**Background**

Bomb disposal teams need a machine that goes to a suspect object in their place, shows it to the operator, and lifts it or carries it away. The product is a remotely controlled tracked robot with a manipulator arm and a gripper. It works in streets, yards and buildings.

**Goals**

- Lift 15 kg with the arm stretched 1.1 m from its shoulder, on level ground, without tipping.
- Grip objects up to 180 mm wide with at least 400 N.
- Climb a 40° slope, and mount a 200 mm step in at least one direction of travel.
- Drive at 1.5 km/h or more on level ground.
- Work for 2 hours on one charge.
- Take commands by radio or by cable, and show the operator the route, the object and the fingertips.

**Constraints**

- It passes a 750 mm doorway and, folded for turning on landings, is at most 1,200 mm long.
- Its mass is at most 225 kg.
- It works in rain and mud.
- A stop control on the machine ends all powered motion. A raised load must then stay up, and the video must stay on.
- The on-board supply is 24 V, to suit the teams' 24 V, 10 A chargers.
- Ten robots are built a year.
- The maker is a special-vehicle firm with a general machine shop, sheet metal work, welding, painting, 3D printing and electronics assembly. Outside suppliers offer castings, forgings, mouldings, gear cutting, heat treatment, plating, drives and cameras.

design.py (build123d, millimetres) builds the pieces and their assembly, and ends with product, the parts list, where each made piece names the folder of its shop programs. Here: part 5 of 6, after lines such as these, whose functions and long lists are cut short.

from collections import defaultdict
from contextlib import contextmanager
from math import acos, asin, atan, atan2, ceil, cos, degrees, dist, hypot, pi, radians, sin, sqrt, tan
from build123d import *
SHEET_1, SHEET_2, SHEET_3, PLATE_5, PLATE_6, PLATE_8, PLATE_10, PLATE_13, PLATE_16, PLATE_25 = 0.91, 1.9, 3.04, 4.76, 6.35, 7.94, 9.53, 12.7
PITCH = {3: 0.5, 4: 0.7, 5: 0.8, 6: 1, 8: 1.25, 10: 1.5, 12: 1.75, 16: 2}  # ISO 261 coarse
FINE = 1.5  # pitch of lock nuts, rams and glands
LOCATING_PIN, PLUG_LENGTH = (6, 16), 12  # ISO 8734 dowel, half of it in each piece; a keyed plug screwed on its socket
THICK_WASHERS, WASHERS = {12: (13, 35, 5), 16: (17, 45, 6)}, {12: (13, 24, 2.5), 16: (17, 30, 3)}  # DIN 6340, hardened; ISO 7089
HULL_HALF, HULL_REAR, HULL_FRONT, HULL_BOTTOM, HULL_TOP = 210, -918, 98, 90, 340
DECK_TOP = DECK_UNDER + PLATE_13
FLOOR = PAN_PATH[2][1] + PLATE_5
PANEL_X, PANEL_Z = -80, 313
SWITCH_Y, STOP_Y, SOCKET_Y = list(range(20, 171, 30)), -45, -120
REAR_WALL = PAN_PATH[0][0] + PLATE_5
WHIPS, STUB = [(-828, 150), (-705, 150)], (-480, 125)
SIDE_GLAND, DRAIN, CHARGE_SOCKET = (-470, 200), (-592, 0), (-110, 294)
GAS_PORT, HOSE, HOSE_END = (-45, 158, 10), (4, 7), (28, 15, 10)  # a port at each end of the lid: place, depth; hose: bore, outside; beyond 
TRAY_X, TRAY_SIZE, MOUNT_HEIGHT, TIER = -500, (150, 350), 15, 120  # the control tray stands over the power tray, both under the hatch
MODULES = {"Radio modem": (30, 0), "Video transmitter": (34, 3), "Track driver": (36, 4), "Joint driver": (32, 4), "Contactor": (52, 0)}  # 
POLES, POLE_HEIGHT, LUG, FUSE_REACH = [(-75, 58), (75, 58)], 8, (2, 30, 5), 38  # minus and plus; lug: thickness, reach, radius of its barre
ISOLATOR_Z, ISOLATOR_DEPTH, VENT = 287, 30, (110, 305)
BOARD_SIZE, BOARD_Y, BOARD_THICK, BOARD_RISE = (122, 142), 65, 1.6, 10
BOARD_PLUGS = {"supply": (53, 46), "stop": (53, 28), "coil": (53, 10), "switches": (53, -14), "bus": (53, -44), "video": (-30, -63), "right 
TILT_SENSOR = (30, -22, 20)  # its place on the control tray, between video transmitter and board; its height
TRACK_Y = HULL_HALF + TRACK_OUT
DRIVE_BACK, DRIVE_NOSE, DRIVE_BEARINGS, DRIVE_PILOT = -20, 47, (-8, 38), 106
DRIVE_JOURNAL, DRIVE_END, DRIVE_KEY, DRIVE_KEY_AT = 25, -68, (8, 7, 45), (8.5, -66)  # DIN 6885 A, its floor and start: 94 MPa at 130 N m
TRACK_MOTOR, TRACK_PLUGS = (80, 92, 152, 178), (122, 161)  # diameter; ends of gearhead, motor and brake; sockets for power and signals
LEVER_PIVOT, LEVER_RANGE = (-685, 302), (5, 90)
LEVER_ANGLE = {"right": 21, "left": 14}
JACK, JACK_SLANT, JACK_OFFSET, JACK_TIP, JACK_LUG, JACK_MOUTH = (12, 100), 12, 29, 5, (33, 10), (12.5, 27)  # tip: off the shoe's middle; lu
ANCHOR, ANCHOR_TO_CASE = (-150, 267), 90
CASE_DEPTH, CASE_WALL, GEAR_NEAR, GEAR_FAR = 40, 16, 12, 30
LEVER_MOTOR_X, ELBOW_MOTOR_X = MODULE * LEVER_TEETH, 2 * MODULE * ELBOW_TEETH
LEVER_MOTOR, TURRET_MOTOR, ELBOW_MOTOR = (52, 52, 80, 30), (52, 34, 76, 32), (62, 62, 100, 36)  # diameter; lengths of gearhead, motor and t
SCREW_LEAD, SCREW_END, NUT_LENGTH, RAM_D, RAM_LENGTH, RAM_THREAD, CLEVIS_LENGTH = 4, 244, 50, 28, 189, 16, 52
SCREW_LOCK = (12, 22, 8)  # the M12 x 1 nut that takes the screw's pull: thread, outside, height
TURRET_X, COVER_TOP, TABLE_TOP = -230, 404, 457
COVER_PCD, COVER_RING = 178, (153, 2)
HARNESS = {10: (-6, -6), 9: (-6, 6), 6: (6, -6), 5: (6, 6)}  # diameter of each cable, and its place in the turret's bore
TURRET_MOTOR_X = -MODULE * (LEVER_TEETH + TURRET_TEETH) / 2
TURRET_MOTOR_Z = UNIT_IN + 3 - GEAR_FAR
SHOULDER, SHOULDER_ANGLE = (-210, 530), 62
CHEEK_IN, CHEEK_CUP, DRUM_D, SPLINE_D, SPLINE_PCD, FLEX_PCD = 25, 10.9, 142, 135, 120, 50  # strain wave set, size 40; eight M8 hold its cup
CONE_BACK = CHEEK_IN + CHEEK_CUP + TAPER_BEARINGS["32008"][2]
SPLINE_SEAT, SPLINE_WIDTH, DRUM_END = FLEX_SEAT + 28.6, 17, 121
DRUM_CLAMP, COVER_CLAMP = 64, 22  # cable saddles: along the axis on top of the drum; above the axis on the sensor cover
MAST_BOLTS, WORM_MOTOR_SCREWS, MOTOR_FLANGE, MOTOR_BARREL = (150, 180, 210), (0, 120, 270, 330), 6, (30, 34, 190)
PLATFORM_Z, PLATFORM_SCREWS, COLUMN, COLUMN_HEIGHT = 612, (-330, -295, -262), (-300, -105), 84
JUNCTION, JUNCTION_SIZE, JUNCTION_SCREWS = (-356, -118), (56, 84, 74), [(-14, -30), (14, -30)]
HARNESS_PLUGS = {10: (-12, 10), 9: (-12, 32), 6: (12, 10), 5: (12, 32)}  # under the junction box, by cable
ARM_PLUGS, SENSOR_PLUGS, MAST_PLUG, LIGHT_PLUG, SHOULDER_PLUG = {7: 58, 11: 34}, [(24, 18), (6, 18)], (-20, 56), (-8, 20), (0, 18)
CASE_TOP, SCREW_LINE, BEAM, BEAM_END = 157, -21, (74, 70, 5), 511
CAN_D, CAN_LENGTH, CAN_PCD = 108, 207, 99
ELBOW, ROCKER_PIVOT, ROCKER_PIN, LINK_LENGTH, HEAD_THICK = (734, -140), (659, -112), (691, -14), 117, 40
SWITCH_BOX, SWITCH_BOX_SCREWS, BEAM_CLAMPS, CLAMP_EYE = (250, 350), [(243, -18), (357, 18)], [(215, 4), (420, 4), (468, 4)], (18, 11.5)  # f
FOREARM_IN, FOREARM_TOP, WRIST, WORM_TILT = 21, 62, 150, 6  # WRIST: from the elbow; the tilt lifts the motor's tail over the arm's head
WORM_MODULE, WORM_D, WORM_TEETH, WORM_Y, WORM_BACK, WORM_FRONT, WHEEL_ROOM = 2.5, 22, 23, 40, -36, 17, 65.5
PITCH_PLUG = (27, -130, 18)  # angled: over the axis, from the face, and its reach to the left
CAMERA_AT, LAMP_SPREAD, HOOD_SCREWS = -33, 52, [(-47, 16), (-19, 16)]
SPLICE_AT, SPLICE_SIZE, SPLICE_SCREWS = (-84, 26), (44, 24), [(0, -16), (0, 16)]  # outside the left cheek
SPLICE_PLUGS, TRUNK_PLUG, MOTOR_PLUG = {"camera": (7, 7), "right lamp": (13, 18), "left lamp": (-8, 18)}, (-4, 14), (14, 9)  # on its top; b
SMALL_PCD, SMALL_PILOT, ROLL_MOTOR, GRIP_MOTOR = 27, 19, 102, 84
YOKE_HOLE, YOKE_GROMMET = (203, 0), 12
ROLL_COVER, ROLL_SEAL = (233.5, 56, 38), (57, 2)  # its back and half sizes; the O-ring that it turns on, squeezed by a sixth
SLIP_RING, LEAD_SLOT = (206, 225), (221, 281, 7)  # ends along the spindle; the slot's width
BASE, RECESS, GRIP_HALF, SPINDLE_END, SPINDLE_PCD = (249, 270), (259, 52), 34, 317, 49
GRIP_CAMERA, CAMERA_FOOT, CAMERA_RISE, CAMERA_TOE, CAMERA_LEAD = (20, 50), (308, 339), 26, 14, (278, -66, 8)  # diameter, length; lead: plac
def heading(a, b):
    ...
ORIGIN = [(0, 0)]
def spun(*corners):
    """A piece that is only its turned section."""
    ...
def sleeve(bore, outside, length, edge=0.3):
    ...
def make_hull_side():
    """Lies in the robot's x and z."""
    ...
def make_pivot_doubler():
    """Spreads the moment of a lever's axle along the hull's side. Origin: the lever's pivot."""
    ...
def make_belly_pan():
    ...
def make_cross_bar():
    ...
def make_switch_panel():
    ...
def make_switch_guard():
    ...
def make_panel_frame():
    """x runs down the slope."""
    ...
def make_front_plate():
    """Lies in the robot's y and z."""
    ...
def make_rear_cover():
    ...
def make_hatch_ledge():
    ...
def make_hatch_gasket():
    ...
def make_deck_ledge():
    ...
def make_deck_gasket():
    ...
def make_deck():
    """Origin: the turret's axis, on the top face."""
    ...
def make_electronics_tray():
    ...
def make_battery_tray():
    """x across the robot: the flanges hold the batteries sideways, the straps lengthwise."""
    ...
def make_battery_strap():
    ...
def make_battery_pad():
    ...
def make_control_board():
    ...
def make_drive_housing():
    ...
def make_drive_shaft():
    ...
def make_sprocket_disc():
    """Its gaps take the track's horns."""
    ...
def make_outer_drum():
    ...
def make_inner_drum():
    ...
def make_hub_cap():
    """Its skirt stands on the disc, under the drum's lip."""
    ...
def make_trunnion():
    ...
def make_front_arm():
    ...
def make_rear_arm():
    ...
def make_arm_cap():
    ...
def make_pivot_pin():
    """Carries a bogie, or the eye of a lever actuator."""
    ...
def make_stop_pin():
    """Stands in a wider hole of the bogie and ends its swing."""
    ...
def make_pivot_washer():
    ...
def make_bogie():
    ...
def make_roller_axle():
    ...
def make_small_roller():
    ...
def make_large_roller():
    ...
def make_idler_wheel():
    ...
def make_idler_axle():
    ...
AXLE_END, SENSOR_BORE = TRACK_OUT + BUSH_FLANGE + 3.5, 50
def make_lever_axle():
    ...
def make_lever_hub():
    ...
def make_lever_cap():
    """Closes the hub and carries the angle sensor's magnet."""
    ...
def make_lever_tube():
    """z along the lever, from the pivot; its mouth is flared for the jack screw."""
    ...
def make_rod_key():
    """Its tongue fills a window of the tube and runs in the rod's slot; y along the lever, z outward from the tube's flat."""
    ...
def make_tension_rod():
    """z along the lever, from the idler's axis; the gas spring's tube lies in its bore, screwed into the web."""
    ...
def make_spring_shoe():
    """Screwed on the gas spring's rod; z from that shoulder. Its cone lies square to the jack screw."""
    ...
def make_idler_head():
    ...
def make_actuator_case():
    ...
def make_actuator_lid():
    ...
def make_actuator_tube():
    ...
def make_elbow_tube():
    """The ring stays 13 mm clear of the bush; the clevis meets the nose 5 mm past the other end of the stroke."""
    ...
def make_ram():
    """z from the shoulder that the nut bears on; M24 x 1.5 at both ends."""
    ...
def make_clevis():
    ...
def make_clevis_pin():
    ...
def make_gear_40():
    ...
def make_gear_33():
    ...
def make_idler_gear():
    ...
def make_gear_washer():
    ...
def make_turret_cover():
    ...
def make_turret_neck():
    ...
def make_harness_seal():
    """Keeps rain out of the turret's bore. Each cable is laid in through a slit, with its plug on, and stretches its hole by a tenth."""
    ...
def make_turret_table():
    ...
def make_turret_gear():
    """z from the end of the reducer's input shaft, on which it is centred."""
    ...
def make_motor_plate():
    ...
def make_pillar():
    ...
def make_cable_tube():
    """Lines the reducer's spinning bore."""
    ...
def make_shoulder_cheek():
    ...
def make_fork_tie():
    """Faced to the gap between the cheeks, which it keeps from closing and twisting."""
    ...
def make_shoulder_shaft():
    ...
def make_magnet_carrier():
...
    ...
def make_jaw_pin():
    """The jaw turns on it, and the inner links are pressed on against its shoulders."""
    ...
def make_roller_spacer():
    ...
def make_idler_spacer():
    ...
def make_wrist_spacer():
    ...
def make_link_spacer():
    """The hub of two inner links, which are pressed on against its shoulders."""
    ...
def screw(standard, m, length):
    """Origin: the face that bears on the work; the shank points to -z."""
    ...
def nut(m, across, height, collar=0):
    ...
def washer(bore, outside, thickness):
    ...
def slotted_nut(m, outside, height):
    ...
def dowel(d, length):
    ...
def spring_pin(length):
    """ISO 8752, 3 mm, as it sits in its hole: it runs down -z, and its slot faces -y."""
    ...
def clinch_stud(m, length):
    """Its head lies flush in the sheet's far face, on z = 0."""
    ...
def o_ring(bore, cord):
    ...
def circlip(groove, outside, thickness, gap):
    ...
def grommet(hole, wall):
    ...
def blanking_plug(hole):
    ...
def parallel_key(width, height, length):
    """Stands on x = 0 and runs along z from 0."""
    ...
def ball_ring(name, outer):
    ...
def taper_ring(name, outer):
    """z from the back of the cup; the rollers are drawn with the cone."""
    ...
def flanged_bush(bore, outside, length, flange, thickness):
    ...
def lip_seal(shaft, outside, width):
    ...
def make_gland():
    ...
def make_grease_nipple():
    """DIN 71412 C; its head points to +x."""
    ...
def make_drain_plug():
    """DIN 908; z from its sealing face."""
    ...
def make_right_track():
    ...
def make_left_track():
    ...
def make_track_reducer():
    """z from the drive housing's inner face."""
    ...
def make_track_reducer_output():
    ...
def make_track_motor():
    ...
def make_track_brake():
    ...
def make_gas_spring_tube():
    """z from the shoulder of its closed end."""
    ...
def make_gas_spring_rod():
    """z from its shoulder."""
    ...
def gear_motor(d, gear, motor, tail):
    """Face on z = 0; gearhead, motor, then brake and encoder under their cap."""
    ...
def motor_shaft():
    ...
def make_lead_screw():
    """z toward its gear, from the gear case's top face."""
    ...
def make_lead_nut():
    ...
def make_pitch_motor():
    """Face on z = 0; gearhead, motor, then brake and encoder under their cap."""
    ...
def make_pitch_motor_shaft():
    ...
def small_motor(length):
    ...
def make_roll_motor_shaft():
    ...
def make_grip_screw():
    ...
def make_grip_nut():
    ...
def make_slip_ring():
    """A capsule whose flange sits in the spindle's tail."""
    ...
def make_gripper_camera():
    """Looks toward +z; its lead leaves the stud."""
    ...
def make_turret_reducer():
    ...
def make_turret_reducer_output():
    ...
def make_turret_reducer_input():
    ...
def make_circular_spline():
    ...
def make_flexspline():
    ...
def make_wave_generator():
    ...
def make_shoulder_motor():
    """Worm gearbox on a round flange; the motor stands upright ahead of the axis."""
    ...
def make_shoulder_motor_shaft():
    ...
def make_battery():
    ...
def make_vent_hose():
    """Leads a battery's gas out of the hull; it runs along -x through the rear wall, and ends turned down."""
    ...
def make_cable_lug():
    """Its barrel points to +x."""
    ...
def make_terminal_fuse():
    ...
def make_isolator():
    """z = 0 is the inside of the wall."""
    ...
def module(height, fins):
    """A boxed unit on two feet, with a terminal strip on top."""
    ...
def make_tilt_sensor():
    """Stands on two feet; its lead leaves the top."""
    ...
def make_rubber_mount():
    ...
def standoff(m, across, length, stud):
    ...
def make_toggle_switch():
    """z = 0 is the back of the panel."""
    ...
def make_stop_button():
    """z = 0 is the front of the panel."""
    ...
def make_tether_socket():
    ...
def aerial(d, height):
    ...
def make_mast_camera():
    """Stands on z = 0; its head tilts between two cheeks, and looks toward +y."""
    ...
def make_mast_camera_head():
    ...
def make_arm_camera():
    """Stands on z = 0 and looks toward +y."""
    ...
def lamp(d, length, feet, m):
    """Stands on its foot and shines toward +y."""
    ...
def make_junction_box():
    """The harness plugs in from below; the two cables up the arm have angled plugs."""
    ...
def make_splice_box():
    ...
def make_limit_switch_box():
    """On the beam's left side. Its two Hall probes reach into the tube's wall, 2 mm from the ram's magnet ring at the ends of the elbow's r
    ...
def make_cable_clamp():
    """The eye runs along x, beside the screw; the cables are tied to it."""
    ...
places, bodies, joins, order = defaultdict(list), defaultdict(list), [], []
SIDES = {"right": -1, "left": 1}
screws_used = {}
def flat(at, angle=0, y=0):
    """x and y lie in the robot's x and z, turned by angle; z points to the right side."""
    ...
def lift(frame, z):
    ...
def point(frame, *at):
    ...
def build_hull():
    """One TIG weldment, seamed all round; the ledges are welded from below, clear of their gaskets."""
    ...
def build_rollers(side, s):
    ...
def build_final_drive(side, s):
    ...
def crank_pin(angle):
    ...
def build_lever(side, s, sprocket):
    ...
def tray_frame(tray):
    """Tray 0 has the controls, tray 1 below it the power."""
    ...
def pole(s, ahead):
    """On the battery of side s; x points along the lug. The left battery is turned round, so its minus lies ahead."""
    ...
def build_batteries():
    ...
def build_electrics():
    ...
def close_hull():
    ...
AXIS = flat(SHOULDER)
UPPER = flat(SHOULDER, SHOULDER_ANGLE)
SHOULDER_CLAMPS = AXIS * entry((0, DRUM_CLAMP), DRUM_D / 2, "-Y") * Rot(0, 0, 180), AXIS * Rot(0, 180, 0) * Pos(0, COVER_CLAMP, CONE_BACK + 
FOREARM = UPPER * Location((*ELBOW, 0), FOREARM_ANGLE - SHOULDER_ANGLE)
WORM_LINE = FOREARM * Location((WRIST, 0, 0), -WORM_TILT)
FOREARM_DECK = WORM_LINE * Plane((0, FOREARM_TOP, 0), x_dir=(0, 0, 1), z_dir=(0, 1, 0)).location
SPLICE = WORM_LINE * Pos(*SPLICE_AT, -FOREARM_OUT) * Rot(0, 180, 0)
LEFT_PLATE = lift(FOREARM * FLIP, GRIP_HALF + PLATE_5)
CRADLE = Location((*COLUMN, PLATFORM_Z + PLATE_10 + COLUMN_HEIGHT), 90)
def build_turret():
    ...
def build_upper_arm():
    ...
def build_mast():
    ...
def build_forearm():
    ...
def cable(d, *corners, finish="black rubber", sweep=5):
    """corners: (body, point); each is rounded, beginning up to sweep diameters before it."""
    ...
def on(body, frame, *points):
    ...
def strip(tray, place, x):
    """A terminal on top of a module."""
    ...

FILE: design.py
def plug(name):
    return point(tray_frame(0) * Pos(0, BOARD_Y, PLATE_5 + BOARD_RISE), *BOARD_PLUGS[name], BOARD_THICK)


def rise(terminal, z):
    return [terminal, (*terminal[:2], z)]


def drop(terminal, z):
    return rise(terminal, z)[::-1]


def hull_cable(d, *points, **more):
    cable(d, *(("hull", p) for p in points), **more)


def down_the_front(start, x, z):
    """From the control tray, over its front edge, to the level z below it."""
    return [*rise(start, start[2] + 28), (x, start[1], start[2] + 28), (x, start[1], z)]


def wire_hull():
    _, reach, barrel = LUG
    for s, x, length, finish in ((-1, -20, FUSE_REACH, "red rubber"), (1, -11, reach, "black rubber")):
        link, lead = point(pole(s, -1), reach, 0, barrel), point(pole(s, 1), length, 0, barrel)
        hull_cable(8, link, (REAR_WALL + ISOLATOR_DEPTH, *link[1:]))
        hull_cable(8, lead, (-590, *lead[1:]), (-590, lead[1], 218), *drop(strip(1, 2, x), 218), finish=finish)
    hull_cable(6, (REAR_WALL + 8, *CHARGE_SOCKET), (-598, *CHARGE_SOCKET), (-598, CHARGE_SOCKET[0], 231), *drop(strip(1, 2, 15), 231), finish="red rubber")
    for place, x, z in ((0, -38, 222), (4, -29, 222), (1, -2, 208), (3, 7, 208)):
        hull_cable(8, *rise(strip(1, 2, x), z), *drop(strip(1, place, x), z))
    power, signals = (HULL_HALF + DRIVE_BACK - along for along in TRACK_PLUGS)
    for place, s in ((0, -1), (4, 1)):
        hull_cable(8, *rise(strip(1, place, 39), 200), (-300, s * 146, 200), (-120, s * power, 200), (-TRACK_MOTOR[0] / 2 - PLUG_LENGTH, s * power, 200))
        hull_cable(4, *rise(strip(1, place, 20), 215), (-300, s * 100, 188), (-130, s * 40, 188), (-80, s * signals, 200), (-31 - PLUG_LENGTH, s * signals, 200))
    for place, other in ((0, 1), (1, 3), (3, 4)):
        x = -40 if place == 1 else -32
        hull_cable(4, *rise(strip(1, place, x), 196), *drop(strip(1, other, x), 196), finish="grey rubber")
    x, tail = TURRET_X + TURRET_MOTOR_X, DECK_TOP + TURRET_MOTOR_Z - sum(TURRET_MOTOR[1:]) - PLUG_LENGTH
    hull_cable(6, *rise(strip(1, 1, -22), 188), (-405, -70, 188), (-385, -50, FLOOR + 4), (x, 0, FLOOR + 4), (x, 0, tail))
    for (side, s), place in zip(SIDES.items(), (1, 3)):
        eye = flat(ANCHOR, heading(ANCHOR, crank_pin(LEVER_ANGLE[side])), s * TRACK_Y)
        (x, z), tail = SIDE_GLAND, ANCHOR_TO_CASE + sum(LEVER_MOTOR[1:]) + PLUG_LENGTH
        cable(6, *on("hull", Location(), *rise(strip(1, place, x - TRAY_X), z), (x, s * TRACK_Y, z)), *on(f"{side} actuator", eye, (tail + 30, LEVER_MOTOR_X, 0), (tail, LEVER_MOTOR_X, 0)))
        x, z = LEVER_PIVOT
        hull_cable(4, *rise(plug(f"{side} lever"), z), (x, s * 130, z), (x, s * (HULL_HALF + AXLE_END - 14), z), finish="grey rubber")
    supplies = ((plug("supply"), -402, 40), (plug("coil"), -396, 34), (strip(0, 1, 36), -410, 28), (strip(0, 0, 26), -416, 22))  # board, contactor's coil, video, modem
    for start, x, terminal in supplies:
        hull_cable(5, *down_the_front(start, x, 230), *drop(strip(1, 2, terminal), 230), finish="grey rubber")
    hull_cable(4, *rise(plug("bus"), 322), *drop(strip(0, 0, -38), 322), finish="grey rubber")  # CAN: from the board to the modem, and on to the drivers
    hull_cable(4, *down_the_front(strip(0, 0, -28), -404, 228), *drop(strip(1, 0, -20), 228), finish="grey rubber")
    hull_cable(4, *rise(plug("video"), 310), *drop(strip(0, 1, -30), 310), finish="grey rubber")
    hull_cable(4, *rise(point(tray_frame(0), *TILT_SENSOR[:2], PLATE_5 + TILT_SENSOR[2]), 296), *drop(plug("tilt"), 296), finish="grey rubber")
    back = PANEL_X - SHEET_3
    to_the_panel = ((plug("stop"), 98, (back - 25, STOP_Y)), (plug("switches"), 104, (back - 20, SWITCH_Y[-1])), (strip(0, 0, 36), -140, (back - 8, SOCKET_Y - 3)), (strip(0, 1, 28), -120, (back - 8, SOCKET_Y + 3)))
    for start, y, end in to_the_panel:
        hull_cable(5, *rise(start, PANEL_Z), (-370, y, PANEL_Z), (-175, y, PANEL_Z), (-145, end[1], PANEL_Z), (*end, PANEL_Z), finish="grey rubber")
    for y, after in zip(SWITCH_Y, SWITCH_Y[1:]):
        hull_cable(2, (back - 20, y + 8, PANEL_Z), (back - 34, y + 8, PANEL_Z), (back - 34, after - 8, PANEL_Z), (back - 20, after - 8, PANEL_Z))
    for start, at in ((strip(0, 0, -10), WHIPS[0]), (strip(0, 0, 10), WHIPS[1]), (strip(0, 1, 18), STUB)):
        hull_cable(3, *rise(start, 316), *drop((*at, HULL_TOP + SHEET_3 - 10), 316))


def wire_arm():
    world, box, grey = Location(), Pos(*JUNCTION, PLATFORM_Z + PLATE_10), "light grey rubber"
    axis, beam = TURRET_X, UPPER * Pos(0, SCREW_LINE, 0)
    front, side, lid = JUNCTION_SIZE[0] / 2, JUNCTION_SIZE[1] / 2, JUNCTION_SIZE[2]
    rear = -front - PLUG_LENGTH
    sources = {10: rise(strip(1, 1, 20), 214), 9: rise(strip(1, 3, 20), 214), 6: down_the_front(strip(0, 1, 0), -392, 240), 5: down_the_front(plug("arm"), -390, 240)}
    for d, (x, y) in HARNESS.items():  # each hangs in a free loop under the turret, 0.6 m from tray to seal
        s, plug_x, plug_y = y / abs(y), *HARNESS_PLUGS[d]
        hanging = (-350, s * 112, 214 + 3 * (x + 6)), (axis + x, s * (118 + 2 * x), 150), (axis + x, s * 70, 122 - x), (axis + x, y, 122 - x), (axis + x, y, 384)
        over_the_table = (axis + x, y, 474), (axis - 75, y * (1 if x < 0 else 3), 472)
        cable(d, *on("hull", world, *sources[d], *hanging), *on("turret", world, *over_the_table), *on("turret", box, (plug_x, plug_y, -105), (plug_x, plug_y, -PLUG_LENGTH)), sweep=3.2)
    behind = on("turret", world, (-290, 100, 478), (-330, 20, 450), (-420, -80, 500))
    cable(5, *on("turret", world, (SHOULDER[0], CONE_BACK + 26, SHOULDER[1]), (SHOULDER[0], 110, SHOULDER[1])), *behind, *on("turret", box, (rear - 24, *SENSOR_PLUGS[0]), (rear, *SENSOR_PLUGS[0])))
    (ahead, out, top), (x, z) = MOTOR_BARREL, SHOULDER_PLUG
    top += PLUG_LENGTH
    cable(7, *on("turret", lift(AXIS, DRUM_END), (ahead, top - 26, out), (ahead, top + 6, out), (-28, top + 6, out + 36), (-30, 108, out + 46)), *on("turret", box, (x, -side - 48, z), (x, -side - PLUG_LENGTH, z)), finish=grey, sweep=8)
    cable(6, *on("turret", CRADLE, (0, 70, 125), (0, 190, 125), (-15, 285, 50), (-15, 230, -50)), *on("turret", box, (rear - 50, *MAST_PLUG), (rear, *MAST_PLUG)), sweep=20)
    cable(5, *on("turret", CRADLE, (0, -10, 45), (7, 64, 45)), *on("turret", box, (*LIGHT_PLUG, lid + PLUG_LENGTH)))

    arm, eye_y, eye_z = "upper arm", BEAM_CLAMPS[0][1] + CLAMP_EYE[0], BEAM[1] / 2 + CLAMP_EYE[1]
    can = ELBOW_MOTOR_X, CASE_TOP + CAN_LENGTH + 66 + 21

    def up_the_arm(d, y, clamp):
        """From the saddle on the drum a service loop of 300 bows forward to the arm's first saddle, which is 261 away at most."""
        z, high, out = ARM_PLUGS[d], DRUM_D / 2 + CLAMP_EYE[1] + y, DRUM_CLAMP + CLAMP_EYE[0]
        fixed = on("turret", box, (front, side + 10, z), (front + 26 + z - ARM_PLUGS[11], side + 10, z)) + on("turret", AXIS, (-26, high, out - 12), (18, high, out + 8))
        loop_ = on("turret", AXIS, (118, 28 + y, 102 + y)) + on(arm, beam, (161 - y, y - 72, 60 + y), (166 - y, eye_y + y, eye_z))
        return fixed + loop_ + on(arm, beam, (BEAM_CLAMPS[clamp][0] + 24, eye_y + y, eye_z))

    cable(7, *up_the_arm(7, 6, 1), *on(arm, beam, (can[1] + 45, 62, 40), (can[1] + 34, can[0], 0), (CASE_TOP + sum(ELBOW_MOTOR[1:]) + PLUG_LENGTH, can[0], 0)), finish=grey, sweep=8)
    end = SPLICE_SIZE[0] / 2 + PLUG_LENGTH
    over_the_elbow = on("link", UPPER, (ROCKER_PIN[0], ROCKER_PIN[1] + 60, 8)) + on("left coupler", FOREARM, (-76, 48, -54))  # 500 from saddle to plug, for a span of 357 at most
    cable(11, *up_the_arm(11, -4, 2), *on(arm, beam, (516, 21, eye_z)), *over_the_elbow, *on("forearm", SPLICE, (end + 12, *TRUNK_PLUG), (end, *TRUNK_PLUG)), sweep=8)
    behind = on("turret", world, (-296, 106, 470), (-340, 20, 446), (-430, -92, 496))
    loop_ = on(arm, beam, (SWITCH_BOX[0], 20, -55), (222, 20, -55), (132, -78, -66)) + on("turret", SHOULDER_CLAMPS[1], (-108, *CLAMP_EYE), (60, *CLAMP_EYE))  # a loop of 310, for a span of 271 at most
    cable(4, *loop_, *behind, *on("turret", box, (rear - 32, *SENSOR_PLUGS[1]), (rear, *SENSOR_PLUGS[1])), sweep=12)

    def from_the_box(name, height):
        x, z = SPLICE_PLUGS[name]
        return on("forearm", SPLICE, (x, end, z), (x, end + height, z))

    deck, (over, along, reach) = FOREARM_DECK, PITCH_PLUG
    cable(4, *from_the_box("camera", 20), *on("forearm", deck, (0, CAMERA_AT - 56, 18), (0, CAMERA_AT - 25, 18)))
    cable(3, *from_the_box("right lamp", 26), *on("forearm", deck, (LAMP_SPREAD, CAMERA_AT - 62, 24), (LAMP_SPREAD, CAMERA_AT - 23, 24)))
    cable(3, *from_the_box("left lamp", 24), *on("forearm", deck, (-LAMP_SPREAD, CAMERA_AT - 23, 22)))
    cable(5, *on("forearm", SPLICE, (end, *MOTOR_PLUG), (end + 12, *MOTOR_PLUG)), *on("forearm", WORM_LINE * Pos(WORM_BACK - PLATE_6 + along, WORM_Y + over, 0), (0, 0, -reach - 22), (0, 0, -reach)))
    cable(6, *on("forearm", SPLICE, (-end, *TRUNK_PLUG), (-end - 26, *TRUNK_PLUG)), *on("wrist", FOREARM, (WRIST + 8, 8, -92), (*YOKE_HOLE, -88), (*YOKE_HOLE, -28), (SLIP_RING[0] + 1.5, 0, -4)))
    # Beyond the slip ring all turns with the gripper
    (start, end, _), tail, slot, (x, y, _) = LEAD_SLOT, SPINDLE_END - 5 - GRIP_MOTOR, 18.1, CAMERA_LEAD
    cable(3, *on("gripper", FOREARM, (SLIP_RING[1], 0, 0), (tail, 0, 0)))
    cable(3, *on("gripper", FOREARM, (start - 2, 8, 1.7), (start, slot, 1.7), (BASE[1] + 3, slot, 1.7), (end, 22, 1.7), (BASE[1] + ROLL_MOTOR - 20, 22, 1.7), (BASE[1] + ROLL_MOTOR - 10, 24.1, 1.7)))
    past_the_motor = on("gripper", FOREARM, (start - 2, 8, -1.7), (start, slot, -1.7), (x - 1, slot, -1.7), (x, 29, -17.8), (x, -y, -17.8))
    cable(2.5, *past_the_motor, *on("gripper", LEFT_PLATE, (x, y, 14), (x + 16, -20, CAMERA_RISE)), *on("gripper", LEFT_PLATE * CAMERA_SEAT, (0, 0, -30), (0, 0, -9)))


def build_robot():
    build_hull()
    for side, s in SIDES.items():
        build_rollers(side, s)
    sprockets = [build_final_drive(side, s) for side, s in SIDES.items()]
    for (side, s), sprocket in zip(SIDES.items(), sprockets):
        build_lever(side, s, sprocket)
    build_batteries()
    build_electrics()
    build_turret()
    close_hull()
    build_upper_arm()
    build_mast()
    build_forearm()
    wire_hull()
    wire_arm()


def copies(piece, shape):
    return [place * shape for place in places[piece]]


# ================================================================ the assembly
AL, AL_SHEET, AL_HARD = "aluminium 6061-T6", "aluminium 5052-H32", "aluminium 7075-T6"
S355, C45, ALLOY, STAINLESS, PIN_STEEL = "structural steel S355", "steel C45", "alloy steel 42CrMo4", "stainless steel 303", "stainless steel 420"
BLACK, PLUM, BLUE, STEEL_BLUE, PALE, DARK_STEEL = "#261d26 paint", "#452f44 paint", "#403c8c paint", "#53679a paint", "#d3dedb paint", "blackened steel"
GOLD, SLATE = "#a39452 paint", "#4a4654 paint"
TRACK_DRIVE = "brushless gear motor 24 V 450 W, 80 mm planetary 63 to 1, 48 rpm, 75 N m, spring brake, encoder"
LEVER_DRIVE = "planetary gear motor 52 mm, 24 V 200 W, 90 rpm, 16 N m, spring brake, encoder, IP65"
TURRET_DRIVE = "planetary gear motor 52 mm, 24 V 80 W, 600 rpm, 1.1 N m, spring brake, absolute encoder"
ELBOW_DRIVE = "planetary gear motor 62 mm, 24 V 180 W, 170 rpm, 7.5 N m, spring brake, absolute encoder"
SHOULDER_DRIVE = "worm gear motor 24 V 150 W, 14 to 1, 215 rpm, 4.5 N m, spring brake, encoder"
PITCH_DRIVE = "brushless planetary gear motor 40 mm, 24 V 85 W, 58 rpm, 10 N m, keyed shaft, spring brake, absolute encoder, IP65"
ROLL_DRIVE = "brushless planetary gear motor 32 mm, 24 V 30 W, 20 rpm, 5.5 N m, spring brake, absolute encoder, IP65"
GRIP_DRIVE = "lead screw gear motor 32 mm, 24 V 40 W, stainless dry-film Tr10x2 with nut and thrust bearing, 2200 N, 6 mm/s, encoder, IP65"
LEAD_SCREW = "rolled lead screw Tr16x4 with bronze nut, ends machined"
GAS_SPRING = "gas spring 14/28, stroke 120, length 314, 2400 N, M10 studs, oil-damped over its whole extension"
TILT_CAMERA = "zoom camera with a motor-driven tilting head, 12 V 5 W, separate 24 V 2 W supply for the tilt motor, serial control, IP66"
TURRET_UNIT = "strain wave reducer, high-torque hollow unit 32, 160 to 1, 178 N m, bore 36"
WORM_SET = "worm gear set, 40 mm centres, 23 to 1: hardened and ground worm with its ends machined, throated aluminium bronze wheel"
SHOULDER_SET = "strain wave reducer, high-torque cup component set 40, 160 to 1, 382 N m"


def female(d, spots, start, end, pitch=None, male=False):
    return [{"male": male, "d": d, "pitch": pitch or PITCH[d], "from": [*spot, start], "to": [*spot, end]} for spot in spots]


def male(d, start, end, pitch=None):
    return female(d, ORIGIN, start, end, pitch, True)


def made(name, material, finish, threads=None):
    return {"folder": name.lower().replace(" ", "_"), "material": material, "finish": finish, **({"threads": threads} if threads else {})}


def bought(name, material=None, finish=None, grams=None, threads=None, **more):
    return {key: value for key, value in {"bought": name, "material": material, "finish": finish, "grams": grams, "threads": threads, **more}.items() if value}


GEAR_END = female(5, ORIGIN, GEAR_FAR - 0.5, GEAR_FAR - 14.5)
MADE = {
    "Hull side": (AL, BLACK),
    "Belly pan": (AL_SHEET, BLACK),
    "Cross bar": (AL, BLACK),
    "Switch panel": (AL_SHEET, BLACK),
    "Hatch ledge": (AL_SHEET, BLACK),
    "Deck ledge": (AL_SHEET, BLACK),
    "Trunnion": (AL_HARD, BLACK),
    "Front arm": (AL, BLACK),
    "Roller spacer": (STAINLESS, "stainless steel"),
    "Large roller": (AL, SLATE),
    "Roller axle": (C45, DARK_STEEL),
    "Arm cap": (AL, BLUE),
    "Rear arm": (AL, BLACK),
    "Pivot pin": (C45, DARK_STEEL),
    "Stop pin": (C45, DARK_STEEL),
    "Bogie": (AL, BLACK),
    "Small roller": (AL, SLATE),
    "Pivot washer": (C45, DARK_STEEL),
    "Drive housing": (AL, BLACK),
    "Drive shaft": (ALLOY, "zinc steel"),
    "Inner drum": (AL, "#a9a59c paint"),
    "Sprocket disc": (AL_HARD, SLATE),
    "Hub cap": (AL, BLUE),
    "Outer drum": (AL, "#a9a59c paint"),
    "Actuator case": (AL, PALE),
    "Ram": (S355, "chrome", male(24, 0, -RAM_THREAD, FINE) + male(24, RAM_LENGTH, RAM_LENGTH + RAM_THREAD, FINE)),
    "Actuator tube": (AL, PALE),
    "Clevis": (S355, DARK_STEEL, female(24, ORIGIN, 0, RAM_THREAD + 1, FINE)),
    "Gear 40": (ALLOY, "steel"),
    "Gear washer": (C45, DARK_STEEL),
    "Actuator lid": (AL, PALE),
    "Lever axle": (C45, DARK_STEEL),
    "Lever hub": (AL, "#3f68a6 paint"),
    "Lever tube": (AL, "#3f68a6 paint"),
    "Spring shoe": (ALLOY, "steel"),
    "Idler head": (AL, BLACK),
    "Tension rod": (S355, "chrome"),
    "Idler spacer": (STAINLESS, "stainless steel"),
    "Idler wheel": (AL, "#77738c paint"),
    "Idler axle": (C45, DARK_STEEL),
    "Lever cap": (AL, BLACK),
    "Clevis pin": (PIN_STEEL, "stainless steel"),
    "Rod key": ("phosphor bronze", "bronze"),
    "Battery tray": (AL_SHEET, "aluminium"),
    "Battery strap": (AL_SHEET, BLACK),
    "Battery pad": ("foam", "black rubber"),
    "Electronics tray": (AL_SHEET, "aluminium"),
    "Control board": ("FR4", "green"),
    "Deck gasket": ("foam", "black rubber"),
    "Deck": (AL, BLACK),
    "Turret gear": (ALLOY, "steel"),
    "Pillar": (AL, "aluminium"),

    "Motor plate": (AL, "aluminium"),
    "Cable tube": ("acetal (POM)", "white plastic"),
    "Turret cover": (AL, GOLD),
    "Turret neck": (AL, GOLD),
    "Harness seal": ("rubber EPDM", "black rubber"),
    "Turret table": (AL, BLACK),
    "Shoulder cheek": (AL, BLACK),
    "Front plate": (AL, "#f04a2c paint"),
    "Panel frame": (AL, STEEL_BLUE),
    "Hatch gasket": ("foam", "black rubber"),
    "Rear cover": (AL_SHEET, BLACK),
    "Elbow case": (AL, BLACK),
    "Arm beam": (AL, BLACK),
    "Arm head": (AL, BLACK),
    "Elbow tube": (AL, "aluminium"),
    "Gear 33": (ALLOY, "steel"),
    "Idler gear": ("phosphor bronze", "bronze"),
    "Elbow lid": (AL, BLACK),
    "Motor can": (AL, "#3d3a46 paint"),
    "Can cap": (AL, "#3d3a46 paint"),
    "Arm root": (AL_HARD, PLUM),
    "Shoulder shaft": (ALLOY, "steel"),
    "Sensor cover": (AL, BLACK),
    "Reducer drum": (AL, BLACK),
    "Reducer cover": (AL, BLACK),
    "Mast bracket": (AL, BLACK),
    "Mast platform": (AL, BLACK),
    "Mast column": (AL, BLACK),
    "Camera cradle": (AL_SHEET, BLACK),
    "Mast hood": (AL_SHEET, PLUM),
    "Worm housing": (AL, BLACK),
    "Worm motor plate": (AL, "aluminium"),
    "Wrist shaft": (ALLOY, "steel"),
    "Right forearm cheek": (AL_HARD, PLUM),
    "Crank stud": (PIN_STEEL, "stainless steel"),
    "Wrist spacer": (STAINLESS, "stainless steel"),
    "Wrist yoke": (S355, PLUM),
    "Left forearm cheek": (AL_HARD, PLUM),
    "Gripper base": (AL, BLACK),
    "Roll pinion": (ALLOY, "zinc steel"),
    "Roll spindle": (ALLOY, "zinc steel"),
    "Wrist block": (AL, BLACK),
    "Roll gear": (ALLOY, "zinc steel"),
    "Crosshead": (AL_HARD, "aluminium"),
    "Jaw": (AL_HARD, PLUM),
    "Jaw pad": (C45, "zinc steel"),
    "Outer link": (AL_HARD, "#6f6a84 paint"),
    "Link spacer": ("phosphor bronze", "bronze"),
    "Inner link": ("wear steel 450 HB", DARK_STEEL),
    "Gripper plate": (AL, PLUM),
    "Gripper pin": (PIN_STEEL, "stainless steel"),
    "Camera plate": (AL_SHEET, BLACK),
    "Camera hood": (AL_SHEET, "#6f6a84 paint"),
    "Elbow link": (AL_HARD, PLUM),
    "Rocker pin": (PIN_STEEL, "stainless steel"),
    "Rocker": (AL_HARD, PLUM),
    "Coupler": (AL_HARD, "#6f5a6c paint"),
    "Rocker axle": (PIN_STEEL, "stainless steel"),
    "Elbow pin": (PIN_STEEL, "stainless steel"),
    "Jaw pin": (PIN_STEEL, "stainless steel"),
    "Cross pin": (PIN_STEEL, "stainless steel"),
    "Pinion bridge": ("phosphor bronze", "bronze"),
    "Magnet carrier": (AL, "aluminium"),
    "Fork tie": (AL, BLACK),
    "Switch guard": (AL_SHEET, STEEL_BLUE),
    "Roll cover": (AL, BLACK),
    "Left gripper plate": (AL, PLUM),
    "Crosshead way": ("phosphor bronze", "bronze"),
    "Screw guard": ("stainless steel 304", "stainless steel"),
    "Camera bracket": (AL_SHEET, BLACK),
    "Pivot doubler": (AL, BLACK),
}

if __name__ == "__main__":
    build_robot()
    assembly = Compound(children=[
        *copies("Hull side", make_hull_side()),  # Hull side
        *copies("Belly pan", make_belly_pan()),  # Belly pan
        *copies("Cross bar", make_cross_bar()),  # Cross bar
        *copies("Switch panel", make_switch_panel()),  # Switch panel
        *copies("Hatch ledge", make_hatch_ledge()),  # Hatch ledge
        *copies("Deck ledge", make_deck_ledge()),  # Deck ledge
        *copies("Pivot doubler", make_pivot_doubler()),  # Pivot doubler
        *copies("Stud M5x10", clinch_stud(5, 10)),  # Stud M5x10
        *copies("Stud M6x20", clinch_stud(6, 20)),  # Stud M6x20
        *copies("Drain plug", make_drain_plug()),  # Drain plug
        *copies("Trunnion", make_trunnion()),  # Trunnion
        *copies("Cap screw M8x25", screw(*screws_used["Cap screw M8x25"])),  # Cap screw M8x25
        *copies("Front arm", make_front_arm()),  # Front arm
        *copies("Bearing 6202 outer ring", ball_ring("6202", True)),  # Bearing 6202 outer ring
        *copies("Bearing 6202 inner ring", ball_ring("6202", False)),  # Bearing 6202 inner ring
        *copies("Roller spacer", make_roller_spacer()),  # Roller spacer
        *copies("Large roller", make_large_roller()),  # Large roller
        *copies("Roller axle", make_roller_axle()),  # Roller axle
        *copies("Thick washer M12", washer(*THICK_WASHERS[12])),  # Thick washer M12
        *copies("Lock nut M12", nut(12, 18, 10.8, 3.6)),  # Lock nut M12
        *copies("Arm cap", make_arm_cap()),  # Arm cap
        *copies("Countersunk screw M8x25", screw(*screws_used["Countersunk screw M8x25"])),  # Countersunk screw M8x25
        *copies("Rear arm", make_rear_arm()),  # Rear arm
        *copies("Pivot pin", make_pivot_pin()),  # Pivot pin
        *copies("Washer M16", washer(*WASHERS[16])),  # Washer M16
        *copies("Lock nut M16", nut(16, 24, 14.8, 4.8)),  # Lock nut M16
        *copies("Stop pin", make_stop_pin()),  # Stop pin
        *copies("Washer M12", washer(*WASHERS[12])),  # Washer M12
        *copies("Bogie", make_bogie()),  # Bogie
        *copies("Bush 20x24x12", sleeve(20.04, 24, 12, 0.2)),  # Bush 20x24x12
        *copies("Grease nipple", make_grease_nipple()),  # Grease nipple
        *copies("Bush 20x24x30", sleeve(20.04, 24, 30, 0.2)),  # Bush 20x24x30
        *copies("Small roller", make_small_roller()),  # Small roller
        *copies("Pivot washer", make_pivot_washer()),  # Pivot washer
        *copies("Countersunk screw M8x20", screw(*screws_used["Countersunk screw M8x20"])),  # Countersunk screw M8x20
        *copies("Drive housing", make_drive_housing()),  # Drive housing
        *copies("Bearing 32006 outer ring", taper_ring("32006", True)),  # Bearing 32006 outer ring
        *copies("Bearing 32006 inner ring", taper_ring("32006", False)),  # Bearing 32006 inner ring
        *copies("Shaft seal 35x55x7", lip_seal(35, 55, 7)),  # Shaft seal 35x55x7
        *copies("Drive shaft", make_drive_shaft()),  # Drive shaft
        *copies("Slotted nut M30", slotted_nut(30, 45, 7)),  # Slotted nut M30
        *copies("Key 8x7x45", parallel_key(*DRIVE_KEY)),  # Key 8x7x45
        *copies("Track reducer", make_track_reducer()),  # Track reducer
        *copies("Track reducer output", make_track_reducer_output()),  # Track reducer output
        *copies("Track motor", make_track_motor()),  # Track motor
        *copies("Track brake", make_track_brake()),  # Track brake
        *copies("Inner drum", make_inner_drum()),  # Inner drum
        *copies("Sprocket disc", make_sprocket_disc()),  # Sprocket disc
        *copies("Hub cap", make_hub_cap()),  # Hub cap
        *copies("Outer drum", make_outer_drum()),  # Outer drum
        *copies("Cap screw M8x65", screw(*screws_used["Cap screw M8x65"])),  # Cap screw M8x65
        *copies("Gland M12", make_gland()),  # Gland M12
        *copies("Actuator case", make_actuator_case()),  # Actuator case
        *copies("Bearing 3202 outer ring", ball_ring("3202", True)),  # Bearing 3202 outer ring
        *copies("Bearing 3202 inner ring", ball_ring("3202", False)),  # Bearing 3202 inner ring
        *copies("Lead screw", make_lead_screw()),  # Lead screw
        *copies("Lead nut", make_lead_nut()),  # Lead nut
        *copies("Ram", make_ram()),  # Ram
        *copies("Actuator tube", make_actuator_tube()),  # Actuator tube
        *copies("Cap screw M5x20", screw(*screws_used["Cap screw M5x20"])),  # Cap screw M5x20
        *copies("Bush 28x34x25", sleeve(28.04, 34, 25, 0.2)),  # Bush 28x34x25
        *copies("Wiper 28x36x5", sleeve(28, 36, 5)),  # Wiper 28x36x5
        *copies("Clevis", make_clevis()),  # Clevis
        *copies("Lever motor", gear_motor(*LEVER_MOTOR)),  # Lever motor
        *copies("Lever motor shaft", motor_shaft()),  # Lever motor shaft
        *copies("Cap screw M4x16", screw(*screws_used["Cap screw M4x16"])),  # Cap screw M4x16
        *copies("Gear 40", make_gear_40()),  # Gear 40
        *copies("Slotted nut M12", slotted_nut(*SCREW_LOCK)),  # Slotted nut M12
        *copies("Gear washer", make_gear_washer()),  # Gear washer
        *copies("Countersunk screw M5x16", screw(*screws_used["Countersunk screw M5x16"])),  # Countersunk screw M5x16
        *copies("Actuator lid", make_actuator_lid()),  # Actuator lid
        *copies("Lever axle", make_lever_axle()),  # Lever axle
        *copies("Angle sensor", spun((0, 0), (21.9, 0, 0.5), (21.9, 14, 0.5), (0, 14))),  # Angle sensor
        *copies("Lever hub", make_lever_hub()),  # Lever hub
        *copies("Lever tube", make_lever_tube()),  # Lever tube
        *copies("Flanged bush 35x41x25", flanged_bush(35, 41, 25, 47, 3)),  # Flanged bush 35x41x25
        *copies("Bush 12x14x15", sleeve(12.04, 14, 15, 0.2)),  # Bush 12x14x15
        *copies("Jack screw", screw("ISO4026", *JACK)),  # Jack screw
        *copies("Gas spring tube", make_gas_spring_tube()),  # Gas spring tube
        *copies("Gas spring rod", make_gas_spring_rod()),  # Gas spring rod
        *copies("Spring shoe", make_spring_shoe()),  # Spring shoe
        *copies("Bush 40x46x80", sleeve(40.04, 46, 80, 0.2)),  # Bush 40x46x80
        *copies("Wiper 40x48x5", sleeve(40, 48, 5)),  # Wiper 40x48x5
        *copies("Blanking plug", blanking_plug(JACK_MOUTH[0])),  # Blanking plug
        *copies("Idler head", make_idler_head()),  # Idler head
        *copies("Tension rod", make_tension_rod()),  # Tension rod
        *copies("Bearing 6004 outer ring", ball_ring("6004", True)),  # Bearing 6004 outer ring
        *copies("Bearing 6004 inner ring", ball_ring("6004", False)),  # Bearing 6004 inner ring
        *copies("Idler spacer", make_idler_spacer()),  # Idler spacer
        *copies("Idler wheel", make_idler_wheel()),  # Idler wheel
        *copies("Idler axle", make_idler_axle()),  # Idler axle
        *copies("Thick washer M16", washer(*THICK_WASHERS[16])),  # Thick washer M16
        *copies("Rod key", make_rod_key()),  # Rod key
        *copies("Button screw M5x12", screw(*screws_used["Button screw M5x12"])),  # Button screw M5x12
        *copies("Circlip 35", circlip(33, 41, 1.5, 2)),  # Circlip 35
        *copies("Lever cap", make_lever_cap()),  # Lever cap
        *copies("Magnet", spun((0, 0), (6, 0), (6, 3), (0, 3))),  # Magnet
        *copies("Clevis pin", make_clevis_pin()),  # Clevis pin
        *copies("Circlip 12", circlip(11.5, 16, 1, 2)),  # Circlip 12
        *copies("Right track", make_right_track()),  # Right track
        *copies("Left track", make_left_track()),  # Left track
        *copies("Isolator", make_isolator()),  # Isolator
        *copies("Socket nut", nut(20, 23, 3)),  # Socket nut
        *copies("Vent", spun((0, -10), (12, -10), (12, 0), (17, 0), (17, 6, 1), (0, 6))),  # Vent
        *copies("Switch nut", nut(12, 15, 2.5)),  # Switch nut
        *copies("Charge socket", make_tether_socket()),  # Charge socket
        *copies("Socket cap", spun((0, 0), (20, 0), (20, -5), (24, -5), (24, 3, 1), (0, 3))),  # Socket cap
        *copies("Battery tray", make_battery_tray()),  # Battery tray
        *copies("Battery", make_battery()),  # Battery
        *copies("Port plug", blanking_plug(HOSE[1])),  # Port plug
        *copies("Vent hose", make_vent_hose()),  # Vent hose
        *copies("Battery strap", make_battery_strap()),  # Battery strap
        *copies("Battery pad", make_battery_pad()),  # Battery pad
        *copies("Lock nut M6", nut(6, 10, 5.2, 1.8)),  # Lock nut M6
        *copies("Terminal fuse", make_terminal_fuse()),  # Terminal fuse
        *copies("Cable lug", make_cable_lug()),  # Cable lug
        *copies("Cap screw M6x10", screw(*screws_used["Cap screw M6x10"])),  # Cap screw M6x10
        *copies("Pole cap", spun((0, 6), (9.7, 6), (9.7, 0), (18, 0), (18, 8, 2), (0, 8))),  # Pole cap
        *copies("Rubber mount", make_rubber_mount()),  # Rubber mount
        *copies("Electronics tray", make_electronics_tray()),  # Electronics tray
        *copies("Track driver", module(*MODULES["Track driver"])),  # Track driver
        *copies("Cap screw M4x8", screw(*screws_used["Cap screw M4x8"])),  # Cap screw M4x8
        *copies("Joint driver", module(*MODULES["Joint driver"])),  # Joint driver
        *copies("Contactor", module(*MODULES["Contactor"])),  # Contactor
        *copies("Tray post", standoff(5, 8, TIER, 10)),  # Tray post
        *copies("Radio modem", module(*MODULES["Radio modem"])),  # Radio modem
        *copies("Video transmitter", module(*MODULES["Video transmitter"])),  # Video transmitter
        *copies("Tilt sensor", make_tilt_sensor()),  # Tilt sensor
        *copies("Board spacer", standoff(4, 7, BOARD_RISE, 6)),  # Board spacer
        *copies("Control board", make_control_board()),  # Control board
        *copies("Cap screw M5x12", screw(*screws_used["Cap screw M5x12"])),  # Cap screw M5x12
        *copies("Toggle switch", make_toggle_switch()),  # Toggle switch
        *copies("Switch guard", make_switch_guard()),  # Switch guard
        *copies("Tether socket", make_tether_socket()),  # Tether socket
        *copies("Stop button", make_stop_button()),  # Stop button
        *copies("Button nut", nut(16, 19, 4)),  # Button nut
        *copies("Deck gasket", make_deck_gasket()),  # Deck gasket
        *copies("Deck", make_deck()),  # Deck
        *copies("Turret reducer", make_turret_reducer()),  # Turret reducer
        *copies("Turret reducer output", make_turret_reducer_output()),  # Turret reducer output
        *copies("Turret reducer input", make_turret_reducer_input()),  # Turret reducer input
        *copies("Turret gear", make_turret_gear()),  # Turret gear
        *copies("Cap screw M4x14", screw(*screws_used["Cap screw M4x14"])),  # Cap screw M4x14
        *copies("Pillar", make_pillar()),  # Pillar
        *copies("Motor plate", make_motor_plate()),  # Motor plate
        *copies("Cable tube", make_cable_tube()),  # Cable tube
        *copies("Turret motor", gear_motor(*TURRET_MOTOR)),  # Turret motor
        *copies("Turret motor shaft", motor_shaft()),  # Turret motor shaft
        *copies("Cap screw M4x12", screw(*screws_used["Cap screw M4x12"])),  # Cap screw M4x12
        *copies("Cap screw M6x60", screw(*screws_used["Cap screw M6x60"])),  # Cap screw M6x60
        *copies("O-ring 153x2", o_ring(*COVER_RING)),  # O-ring 153x2
        *copies("Turret cover", make_turret_cover()),  # Turret cover
        *copies("Cap screw M6x14", screw(*screws_used["Cap screw M6x14"])),  # Cap screw M6x14
        *copies("Shaft seal 100x120x12", lip_seal(100, 120, 12)),  # Shaft seal 100x120x12
        *copies("Turret neck", make_turret_neck()),  # Turret neck
        *copies("Cap screw M5x30", screw(*screws_used["Cap screw M5x30"])),  # Cap screw M5x30
        *copies("Cap screw M5x25", screw(*screws_used["Cap screw M5x25"])),  # Cap screw M5x25
        *copies("Harness seal", make_harness_seal()),  # Harness seal
        *copies("Turret table", make_turret_table()),  # Turret table
        *copies("Dowel 6x16", dowel(*LOCATING_PIN)),  # Dowel 6x16
        *copies("Countersunk screw M8x35", screw(*screws_used["Countersunk screw M8x35"])),  # Countersunk screw M8x35
        *copies("Lock nut M8", nut(8, 13, 6.8, 2.4)),  # Lock nut M8
        *copies("Shoulder cheek", make_shoulder_cheek()),  # Shoulder cheek
        *copies("Fork tie", make_fork_tie()),  # Fork tie
        *copies("Shaft seal 40x62x7", lip_seal(40, 62, 7)),  # Shaft seal 40x62x7
        *copies("Bearing 32008 outer ring", taper_ring("32008", True)),  # Bearing 32008 outer ring
        *copies("Bearing 32008 inner ring", taper_ring("32008", False)),  # Bearing 32008 inner ring
        *copies("Front plate", make_front_plate()),  # Front plate
        *copies("Countersunk screw M4x16", screw(*screws_used["Countersunk screw M4x16"])),  # Countersunk screw M4x16
        *copies("Countersunk screw M4x20", screw(*screws_used["Countersunk screw M4x20"])),  # Countersunk screw M4x20
        *copies("Panel frame", make_panel_frame()),  # Panel frame
        *copies("Button screw M4x20", screw(*screws_used["Button screw M4x20"])),  # Button screw M4x20
        *copies("Hatch gasket", make_hatch_gasket()),  # Hatch gasket
        *copies("Rear cover", make_rear_cover()),  # Rear cover
        *copies("Whip aerial", aerial(5, 215)),  # Whip aerial
        *copies("Video aerial", aerial(32, 135)),  # Video aerial
        *copies("Button screw M4x10", screw(*screws_used["Button screw M4x10"])),  # Button screw M4x10
        *copies("Elbow case", make_elbow_case()),  # Elbow case
        *copies("Arm beam", make_arm_beam()),  # Arm beam
        *copies("Arm head", make_arm_head()),  # Arm head
        *copies("Magnet ring", sleeve(28.05, 31.5, 4, 0.2)),  # Magnet ring
        *copies("Elbow tube", make_elbow_tube()),  # Elbow tube
        *copies("Elbow motor", gear_motor(*ELBOW_MOTOR)),  # Elbow motor
        *copies("Elbow motor shaft", motor_shaft()),  # Elbow motor shaft
        *copies("Gear 33", make_gear_33()),  # Gear 33
        *copies("Set screw M5x10", screw(*screws_used["Set screw M5x10"])),  # Set screw M5x10
        *copies("Set screw M5x8", screw(*screws_used["Set screw M5x8"])),  # Set screw M5x8
        *copies("Set screw M5x12", screw(*screws_used["Set screw M5x12"])),  # Set screw M5x12
        *copies("Nut M5", nut(5, 8, 4.7)),  # Nut M5
        *copies("Dowel 12x35", dowel(12, 35)),  # Dowel 12x35
        *copies("Idler gear", make_idler_gear()),  # Idler gear
        *copies("Elbow lid", make_elbow_lid()),  # Elbow lid
        *copies("Motor can", make_motor_can()),  # Motor can
        *copies("Cap screw M4x55", screw(*screws_used["Cap screw M4x55"])),  # Cap screw M4x55
        *copies("Can cap", make_can_cap()),  # Can cap
        *copies("Limit switch box", make_limit_switch_box()),  # Limit switch box
        *copies("Cable clamp", make_cable_clamp()),  # Cable clamp
        *copies("Button screw M4x6", screw(*screws_used["Button screw M4x6"])),  # Button screw M4x6
        *copies("Arm root", make_arm_root()),  # Arm root
        *copies("Cap screw M8x35", screw(*screws_used["Cap screw M8x35"])),  # Cap screw M8x35
        *copies("Bush 20x24x40", sleeve(20.04, 24, 40, 0.2)),  # Bush 20x24x40
        *copies("Bush 14x16x20", sleeve(14.04, 16, 20, 0.2)),  # Bush 14x16x20
        *copies("Shoulder shaft", make_shoulder_shaft()),  # Shoulder shaft
        *copies("Dowel 12x90", dowel(12, 90)),  # Dowel 12x90
        *copies("Slotted nut M40", slotted_nut(40, 58, 9)),  # Slotted nut M40
        *copies("Magnet carrier", make_magnet_carrier()),  # Magnet carrier
        *copies("Sensor cover", make_sensor_cover()),  # Sensor cover
        *copies("Cap screw M6x20", screw(*screws_used["Cap screw M6x20"])),  # Cap screw M6x20
        *copies("Reducer drum", make_reducer_drum()),  # Reducer drum
        *copies("Flexspline", make_flexspline()),  # Flexspline
        *copies("Cap screw M8x18", screw(*screws_used["Cap screw M8x18"])),  # Cap screw M8x18
        *copies("Circular spline", make_circular_spline()),  # Circular spline
        *copies("Reducer cover", make_reducer_cover()),  # Reducer cover
        *copies("Cap screw M6x80", screw(*screws_used["Cap screw M6x80"])),  # Cap screw M6x80
        *copies("Shoulder motor", make_shoulder_motor()),  # Shoulder motor
        *copies("Shoulder motor shaft", make_shoulder_motor_shaft()),  # Shoulder motor shaft
        *copies("Wave generator", make_wave_generator()),  # Wave generator
        *copies("Cap screw M6x16", screw(*screws_used["Cap screw M6x16"])),  # Cap screw M6x16
        *copies("Mast bracket", make_mast_bracket()),  # Mast bracket
        *copies("Cap screw M6x25", screw(*screws_used["Cap screw M6x25"])),  # Cap screw M6x25
        *copies("Mast platform", make_mast_platform()),  # Mast platform
        *copies("Countersunk screw M5x20", screw(*screws_used["Countersunk screw M5x20"])),  # Countersunk screw M5x20
        *copies("Junction box", make_junction_box()),  # Junction box
        *copies("Mast column", make_mast_column()),  # Mast column
        *copies("Camera cradle", make_camera_cradle()),  # Camera cradle
        *copies("Cap screw M8x16", screw(*screws_used["Cap screw M8x16"])),  # Cap screw M8x16
        *copies("Mast camera", make_mast_camera()),  # Mast camera
        *copies("Mast camera head", make_mast_camera_head()),  # Mast camera head
        *copies("Cap screw M4x10", screw(*screws_used["Cap screw M4x10"])),  # Cap screw M4x10
        *copies("Floodlight", lamp(76, 84, (-17, 6), 4)),  # Floodlight
        *copies("Mast hood", make_mast_hood()),  # Mast hood
        *copies("Button screw M4x8", screw(*screws_used["Button screw M4x8"])),  # Button screw M4x8
        *copies("Worm housing", make_worm_housing()),  # Worm housing
        *copies("Bearing 7000 outer ring", ball_ring("7000", True)),  # Bearing 7000 outer ring
        *copies("Bearing 7000 inner ring", ball_ring("7000", False)),  # Bearing 7000 inner ring
        *copies("Worm motor plate", make_worm_motor_plate()),  # Worm motor plate
        *copies("Pitch motor", make_pitch_motor()),  # Pitch motor
        *copies("Pitch motor shaft", make_pitch_motor_shaft()),  # Pitch motor shaft
        *copies("Countersunk screw M4x12", screw(*screws_used["Countersunk screw M4x12"])),  # Countersunk screw M4x12
        *copies("Bearing 7003 outer ring", ball_ring("7003", True)),  # Bearing 7003 outer ring
        *copies("Bearing 7003 inner ring", ball_ring("7003", False)),  # Bearing 7003 inner ring
        *copies("Worm", make_worm()),  # Worm
        *copies("Cap screw M3x12", screw(*screws_used["Cap screw M3x12"])),  # Cap screw M3x12
        *copies("Wrist shaft", make_wrist_shaft()),  # Wrist shaft
        *copies("Key 6x6x32", parallel_key(6, 6, 32)),  # Key 6x6x32
        *copies("Worm wheel", make_worm_wheel()),  # Worm wheel
        *copies("Right forearm cheek", make_right_forearm_cheek()),  # Right forearm cheek
        *copies("Bearing 6804 outer ring", ball_ring("6804", True)),  # Bearing 6804 outer ring
        *copies("Bearing 6804 inner ring", ball_ring("6804", False)),  # Bearing 6804 inner ring
        *copies("Crank stud", make_crank_stud()),  # Crank stud
        *copies("Wrist spacer", make_wrist_spacer()),  # Wrist spacer
        *copies("Wrist yoke", make_wrist_yoke()),  # Wrist yoke
        *copies("Left forearm cheek", make_left_forearm_cheek()),  # Left forearm cheek
        *copies("Grommet 12", grommet(YOKE_GROMMET, PLATE_6)),  # Grommet 12
        *copies("Gripper base", make_gripper_base()),  # Gripper base
        *copies("Gripper camera", make_gripper_camera()),  # Gripper camera
        *copies("Roll motor", small_motor(ROLL_MOTOR)),  # Roll motor
        *copies("Roll motor shaft", make_roll_motor_shaft()),  # Roll motor shaft
        *copies("Roll pinion", make_roll_pinion()),  # Roll pinion
        *copies("Spring pin 3x12", spring_pin(12)),  # Spring pin 3x12
        *copies("Countersunk screw M3x16", screw(*screws_used["Countersunk screw M3x16"])),  # Countersunk screw M3x16
        *copies("Pinion bridge", make_pinion_bridge()),  # Pinion bridge
        *copies("Roll spindle", make_roll_spindle()),  # Roll spindle
        *copies("Grip motor", small_motor(GRIP_MOTOR)),  # Grip motor
        *copies("Grip screw", make_grip_screw()),  # Grip screw
        *copies("Slip ring", make_slip_ring()),  # Slip ring
        *copies("Countersunk screw M3x10", screw(*screws_used["Countersunk screw M3x10"])),  # Countersunk screw M3x10
        *copies("Wrist block", make_wrist_block()),  # Wrist block
        *copies("Roll gear", make_roll_gear()),  # Roll gear
        *copies("O-ring 57x2", o_ring(*ROLL_SEAL)),  # O-ring 57x2
        *copies("Roll cover", make_roll_cover()),  # Roll cover
        *copies("Countersunk screw M5x12", screw(*screws_used["Countersunk screw M5x12"])),  # Countersunk screw M5x12
        *copies("Countersunk screw M5x25", screw(*screws_used["Countersunk screw M5x25"])),  # Countersunk screw M5x25
        *copies("Bearing 6808 outer ring", ball_ring("6808", True)),  # Bearing 6808 outer ring
        *copies("Bearing 6808 inner ring", ball_ring("6808", False)),  # Bearing 6808 inner ring
        *copies("Circlip 40", circlip(37.5, 46, 1.75, 2)),  # Circlip 40
        *copies("Crosshead", make_crosshead()),  # Crosshead
        *copies("Grip nut", make_grip_nut()),  # Grip nut
        *copies("Cross pin", make_cross_pin()),  # Cross pin
        *copies("Jaw", make_jaw()),  # Jaw
        *copies("Jaw pad", make_jaw_pad()),  # Jaw pad
        *copies("Outer link", make_outer_link()),  # Outer link
        *copies("Dowel 8x40", dowel(8, 40)),  # Dowel 8x40
        *copies("Link spacer", make_link_spacer()),  # Link spacer
        *copies("Inner link", make_inner_link()),  # Inner link
        *copies("Jaw pin", make_jaw_pin()),  # Jaw pin
        *copies("Gripper plate", make_gripper_plate()),  # Gripper plate
        *copies("Left gripper plate", make_left_gripper_plate()),  # Left gripper plate
        *copies("Crosshead way", make_crosshead_way()),  # Crosshead way
        *copies("Screw guard", make_screw_guard()),  # Screw guard
        *copies("Button screw M3x8", screw(*screws_used["Button screw M3x8"])),  # Button screw M3x8
        *copies("Grommet 8", grommet(CAMERA_LEAD[2], PLATE_5)),  # Grommet 8
        *copies("Camera bracket", make_camera_bracket()),  # Camera bracket
        *copies("Cap screw M5x16", screw(*screws_used["Cap screw M5x16"])),  # Cap screw M5x16
        *copies("Gripper pin", make_gripper_pin()),  # Gripper pin
        *copies("E-clip 6", circlip(6, 12, 0.7, 5.3)),  # E-clip 6
        *copies("Camera plate", make_camera_plate()),  # Camera plate
        *copies("Arm camera", make_arm_camera()),  # Arm camera
        *copies("Arm lamp", lamp(38, 46, (-10, 10), 3)),  # Arm lamp
        *copies("Splice box", make_splice_box()),  # Splice box
        *copies("Cap screw M4x30", screw(*screws_used["Cap screw M4x30"])),  # Cap screw M4x30
        *copies("Camera hood", make_camera_hood()),  # Camera hood
        *copies("Button screw M3x5", screw(*screws_used["Button screw M3x5"])),  # Button screw M3x5
        *copies("Elbow pin", make_elbow_pin()),  # Elbow pin
        *copies("Elbow link", make_elbow_link()),  # Elbow link
        *copies("Rocker axle", make_rocker_axle()),  # Rocker axle
        *copies("Rocker pin", make_rocker_pin()),  # Rocker pin
        *copies("Rocker", make_rocker()),  # Rocker
        *copies("Coupler", make_coupler()),  # Coupler
        *copies("Bush 12x14x8", sleeve(12.04, 14, PLATE_8, 0.2)),  # Bush 12x14x8
    ])
    pieces = {
        **{name: made(name, *entry) for name, entry in MADE.items()},
        **{name: bought("{} M{}x{}".format(*size)) for name, size in screws_used.items()},
        "Stud M5x10": bought("STUD M5x10"),
        "Stud M6x20": bought("STUD M6x20"),
        "Drain plug": bought("screw plug DIN 908 M12x1.5 with a bonded seal", "stainless steel 304", "stainless steel", 12, male(12, 0, -8, FINE)),
        "Bearing 6202 outer ring": bought("BEARING 6202"),
        "Bearing 6202 inner ring": bought("BEARING 6202"),
        "Lock nut M12": bought("ISO7040 M12"),
        "Lock nut M16": bought("ISO7040 M16"),
        "Thick washer M12": bought("thick hardened washer DIN 6340, 13 x 35 x 5", C45, "zinc steel", 33),
        "Thick washer M16": bought("thick hardened washer DIN 6340, 17 x 45 x 6", C45, "zinc steel", 64),
        "Washer M12": bought("ISO7089 M12"),
        "Washer M16": bought("ISO7089 M16"),
        "Bush 20x24x30": bought("sintered bronze bush 20 x 24 x 30", "bronze", "bronze", 29),
        "Bush 20x24x12": bought("sintered bronze bush 20 x 24 x 12", "bronze", "bronze", 12),
        "Grease nipple": bought("grease nipple M6, DIN 71412 C, 90 degrees", "steel", "zinc steel", 8, male(6, 0, -5.5)),
        "Bearing 32006 outer ring": bought("taper roller bearing 32006, 30 x 55 x 17", "bearing steel", "steel", 59),
        "Bearing 32006 inner ring": bought("taper roller bearing 32006, 30 x 55 x 17", "bearing steel", "steel", 110),
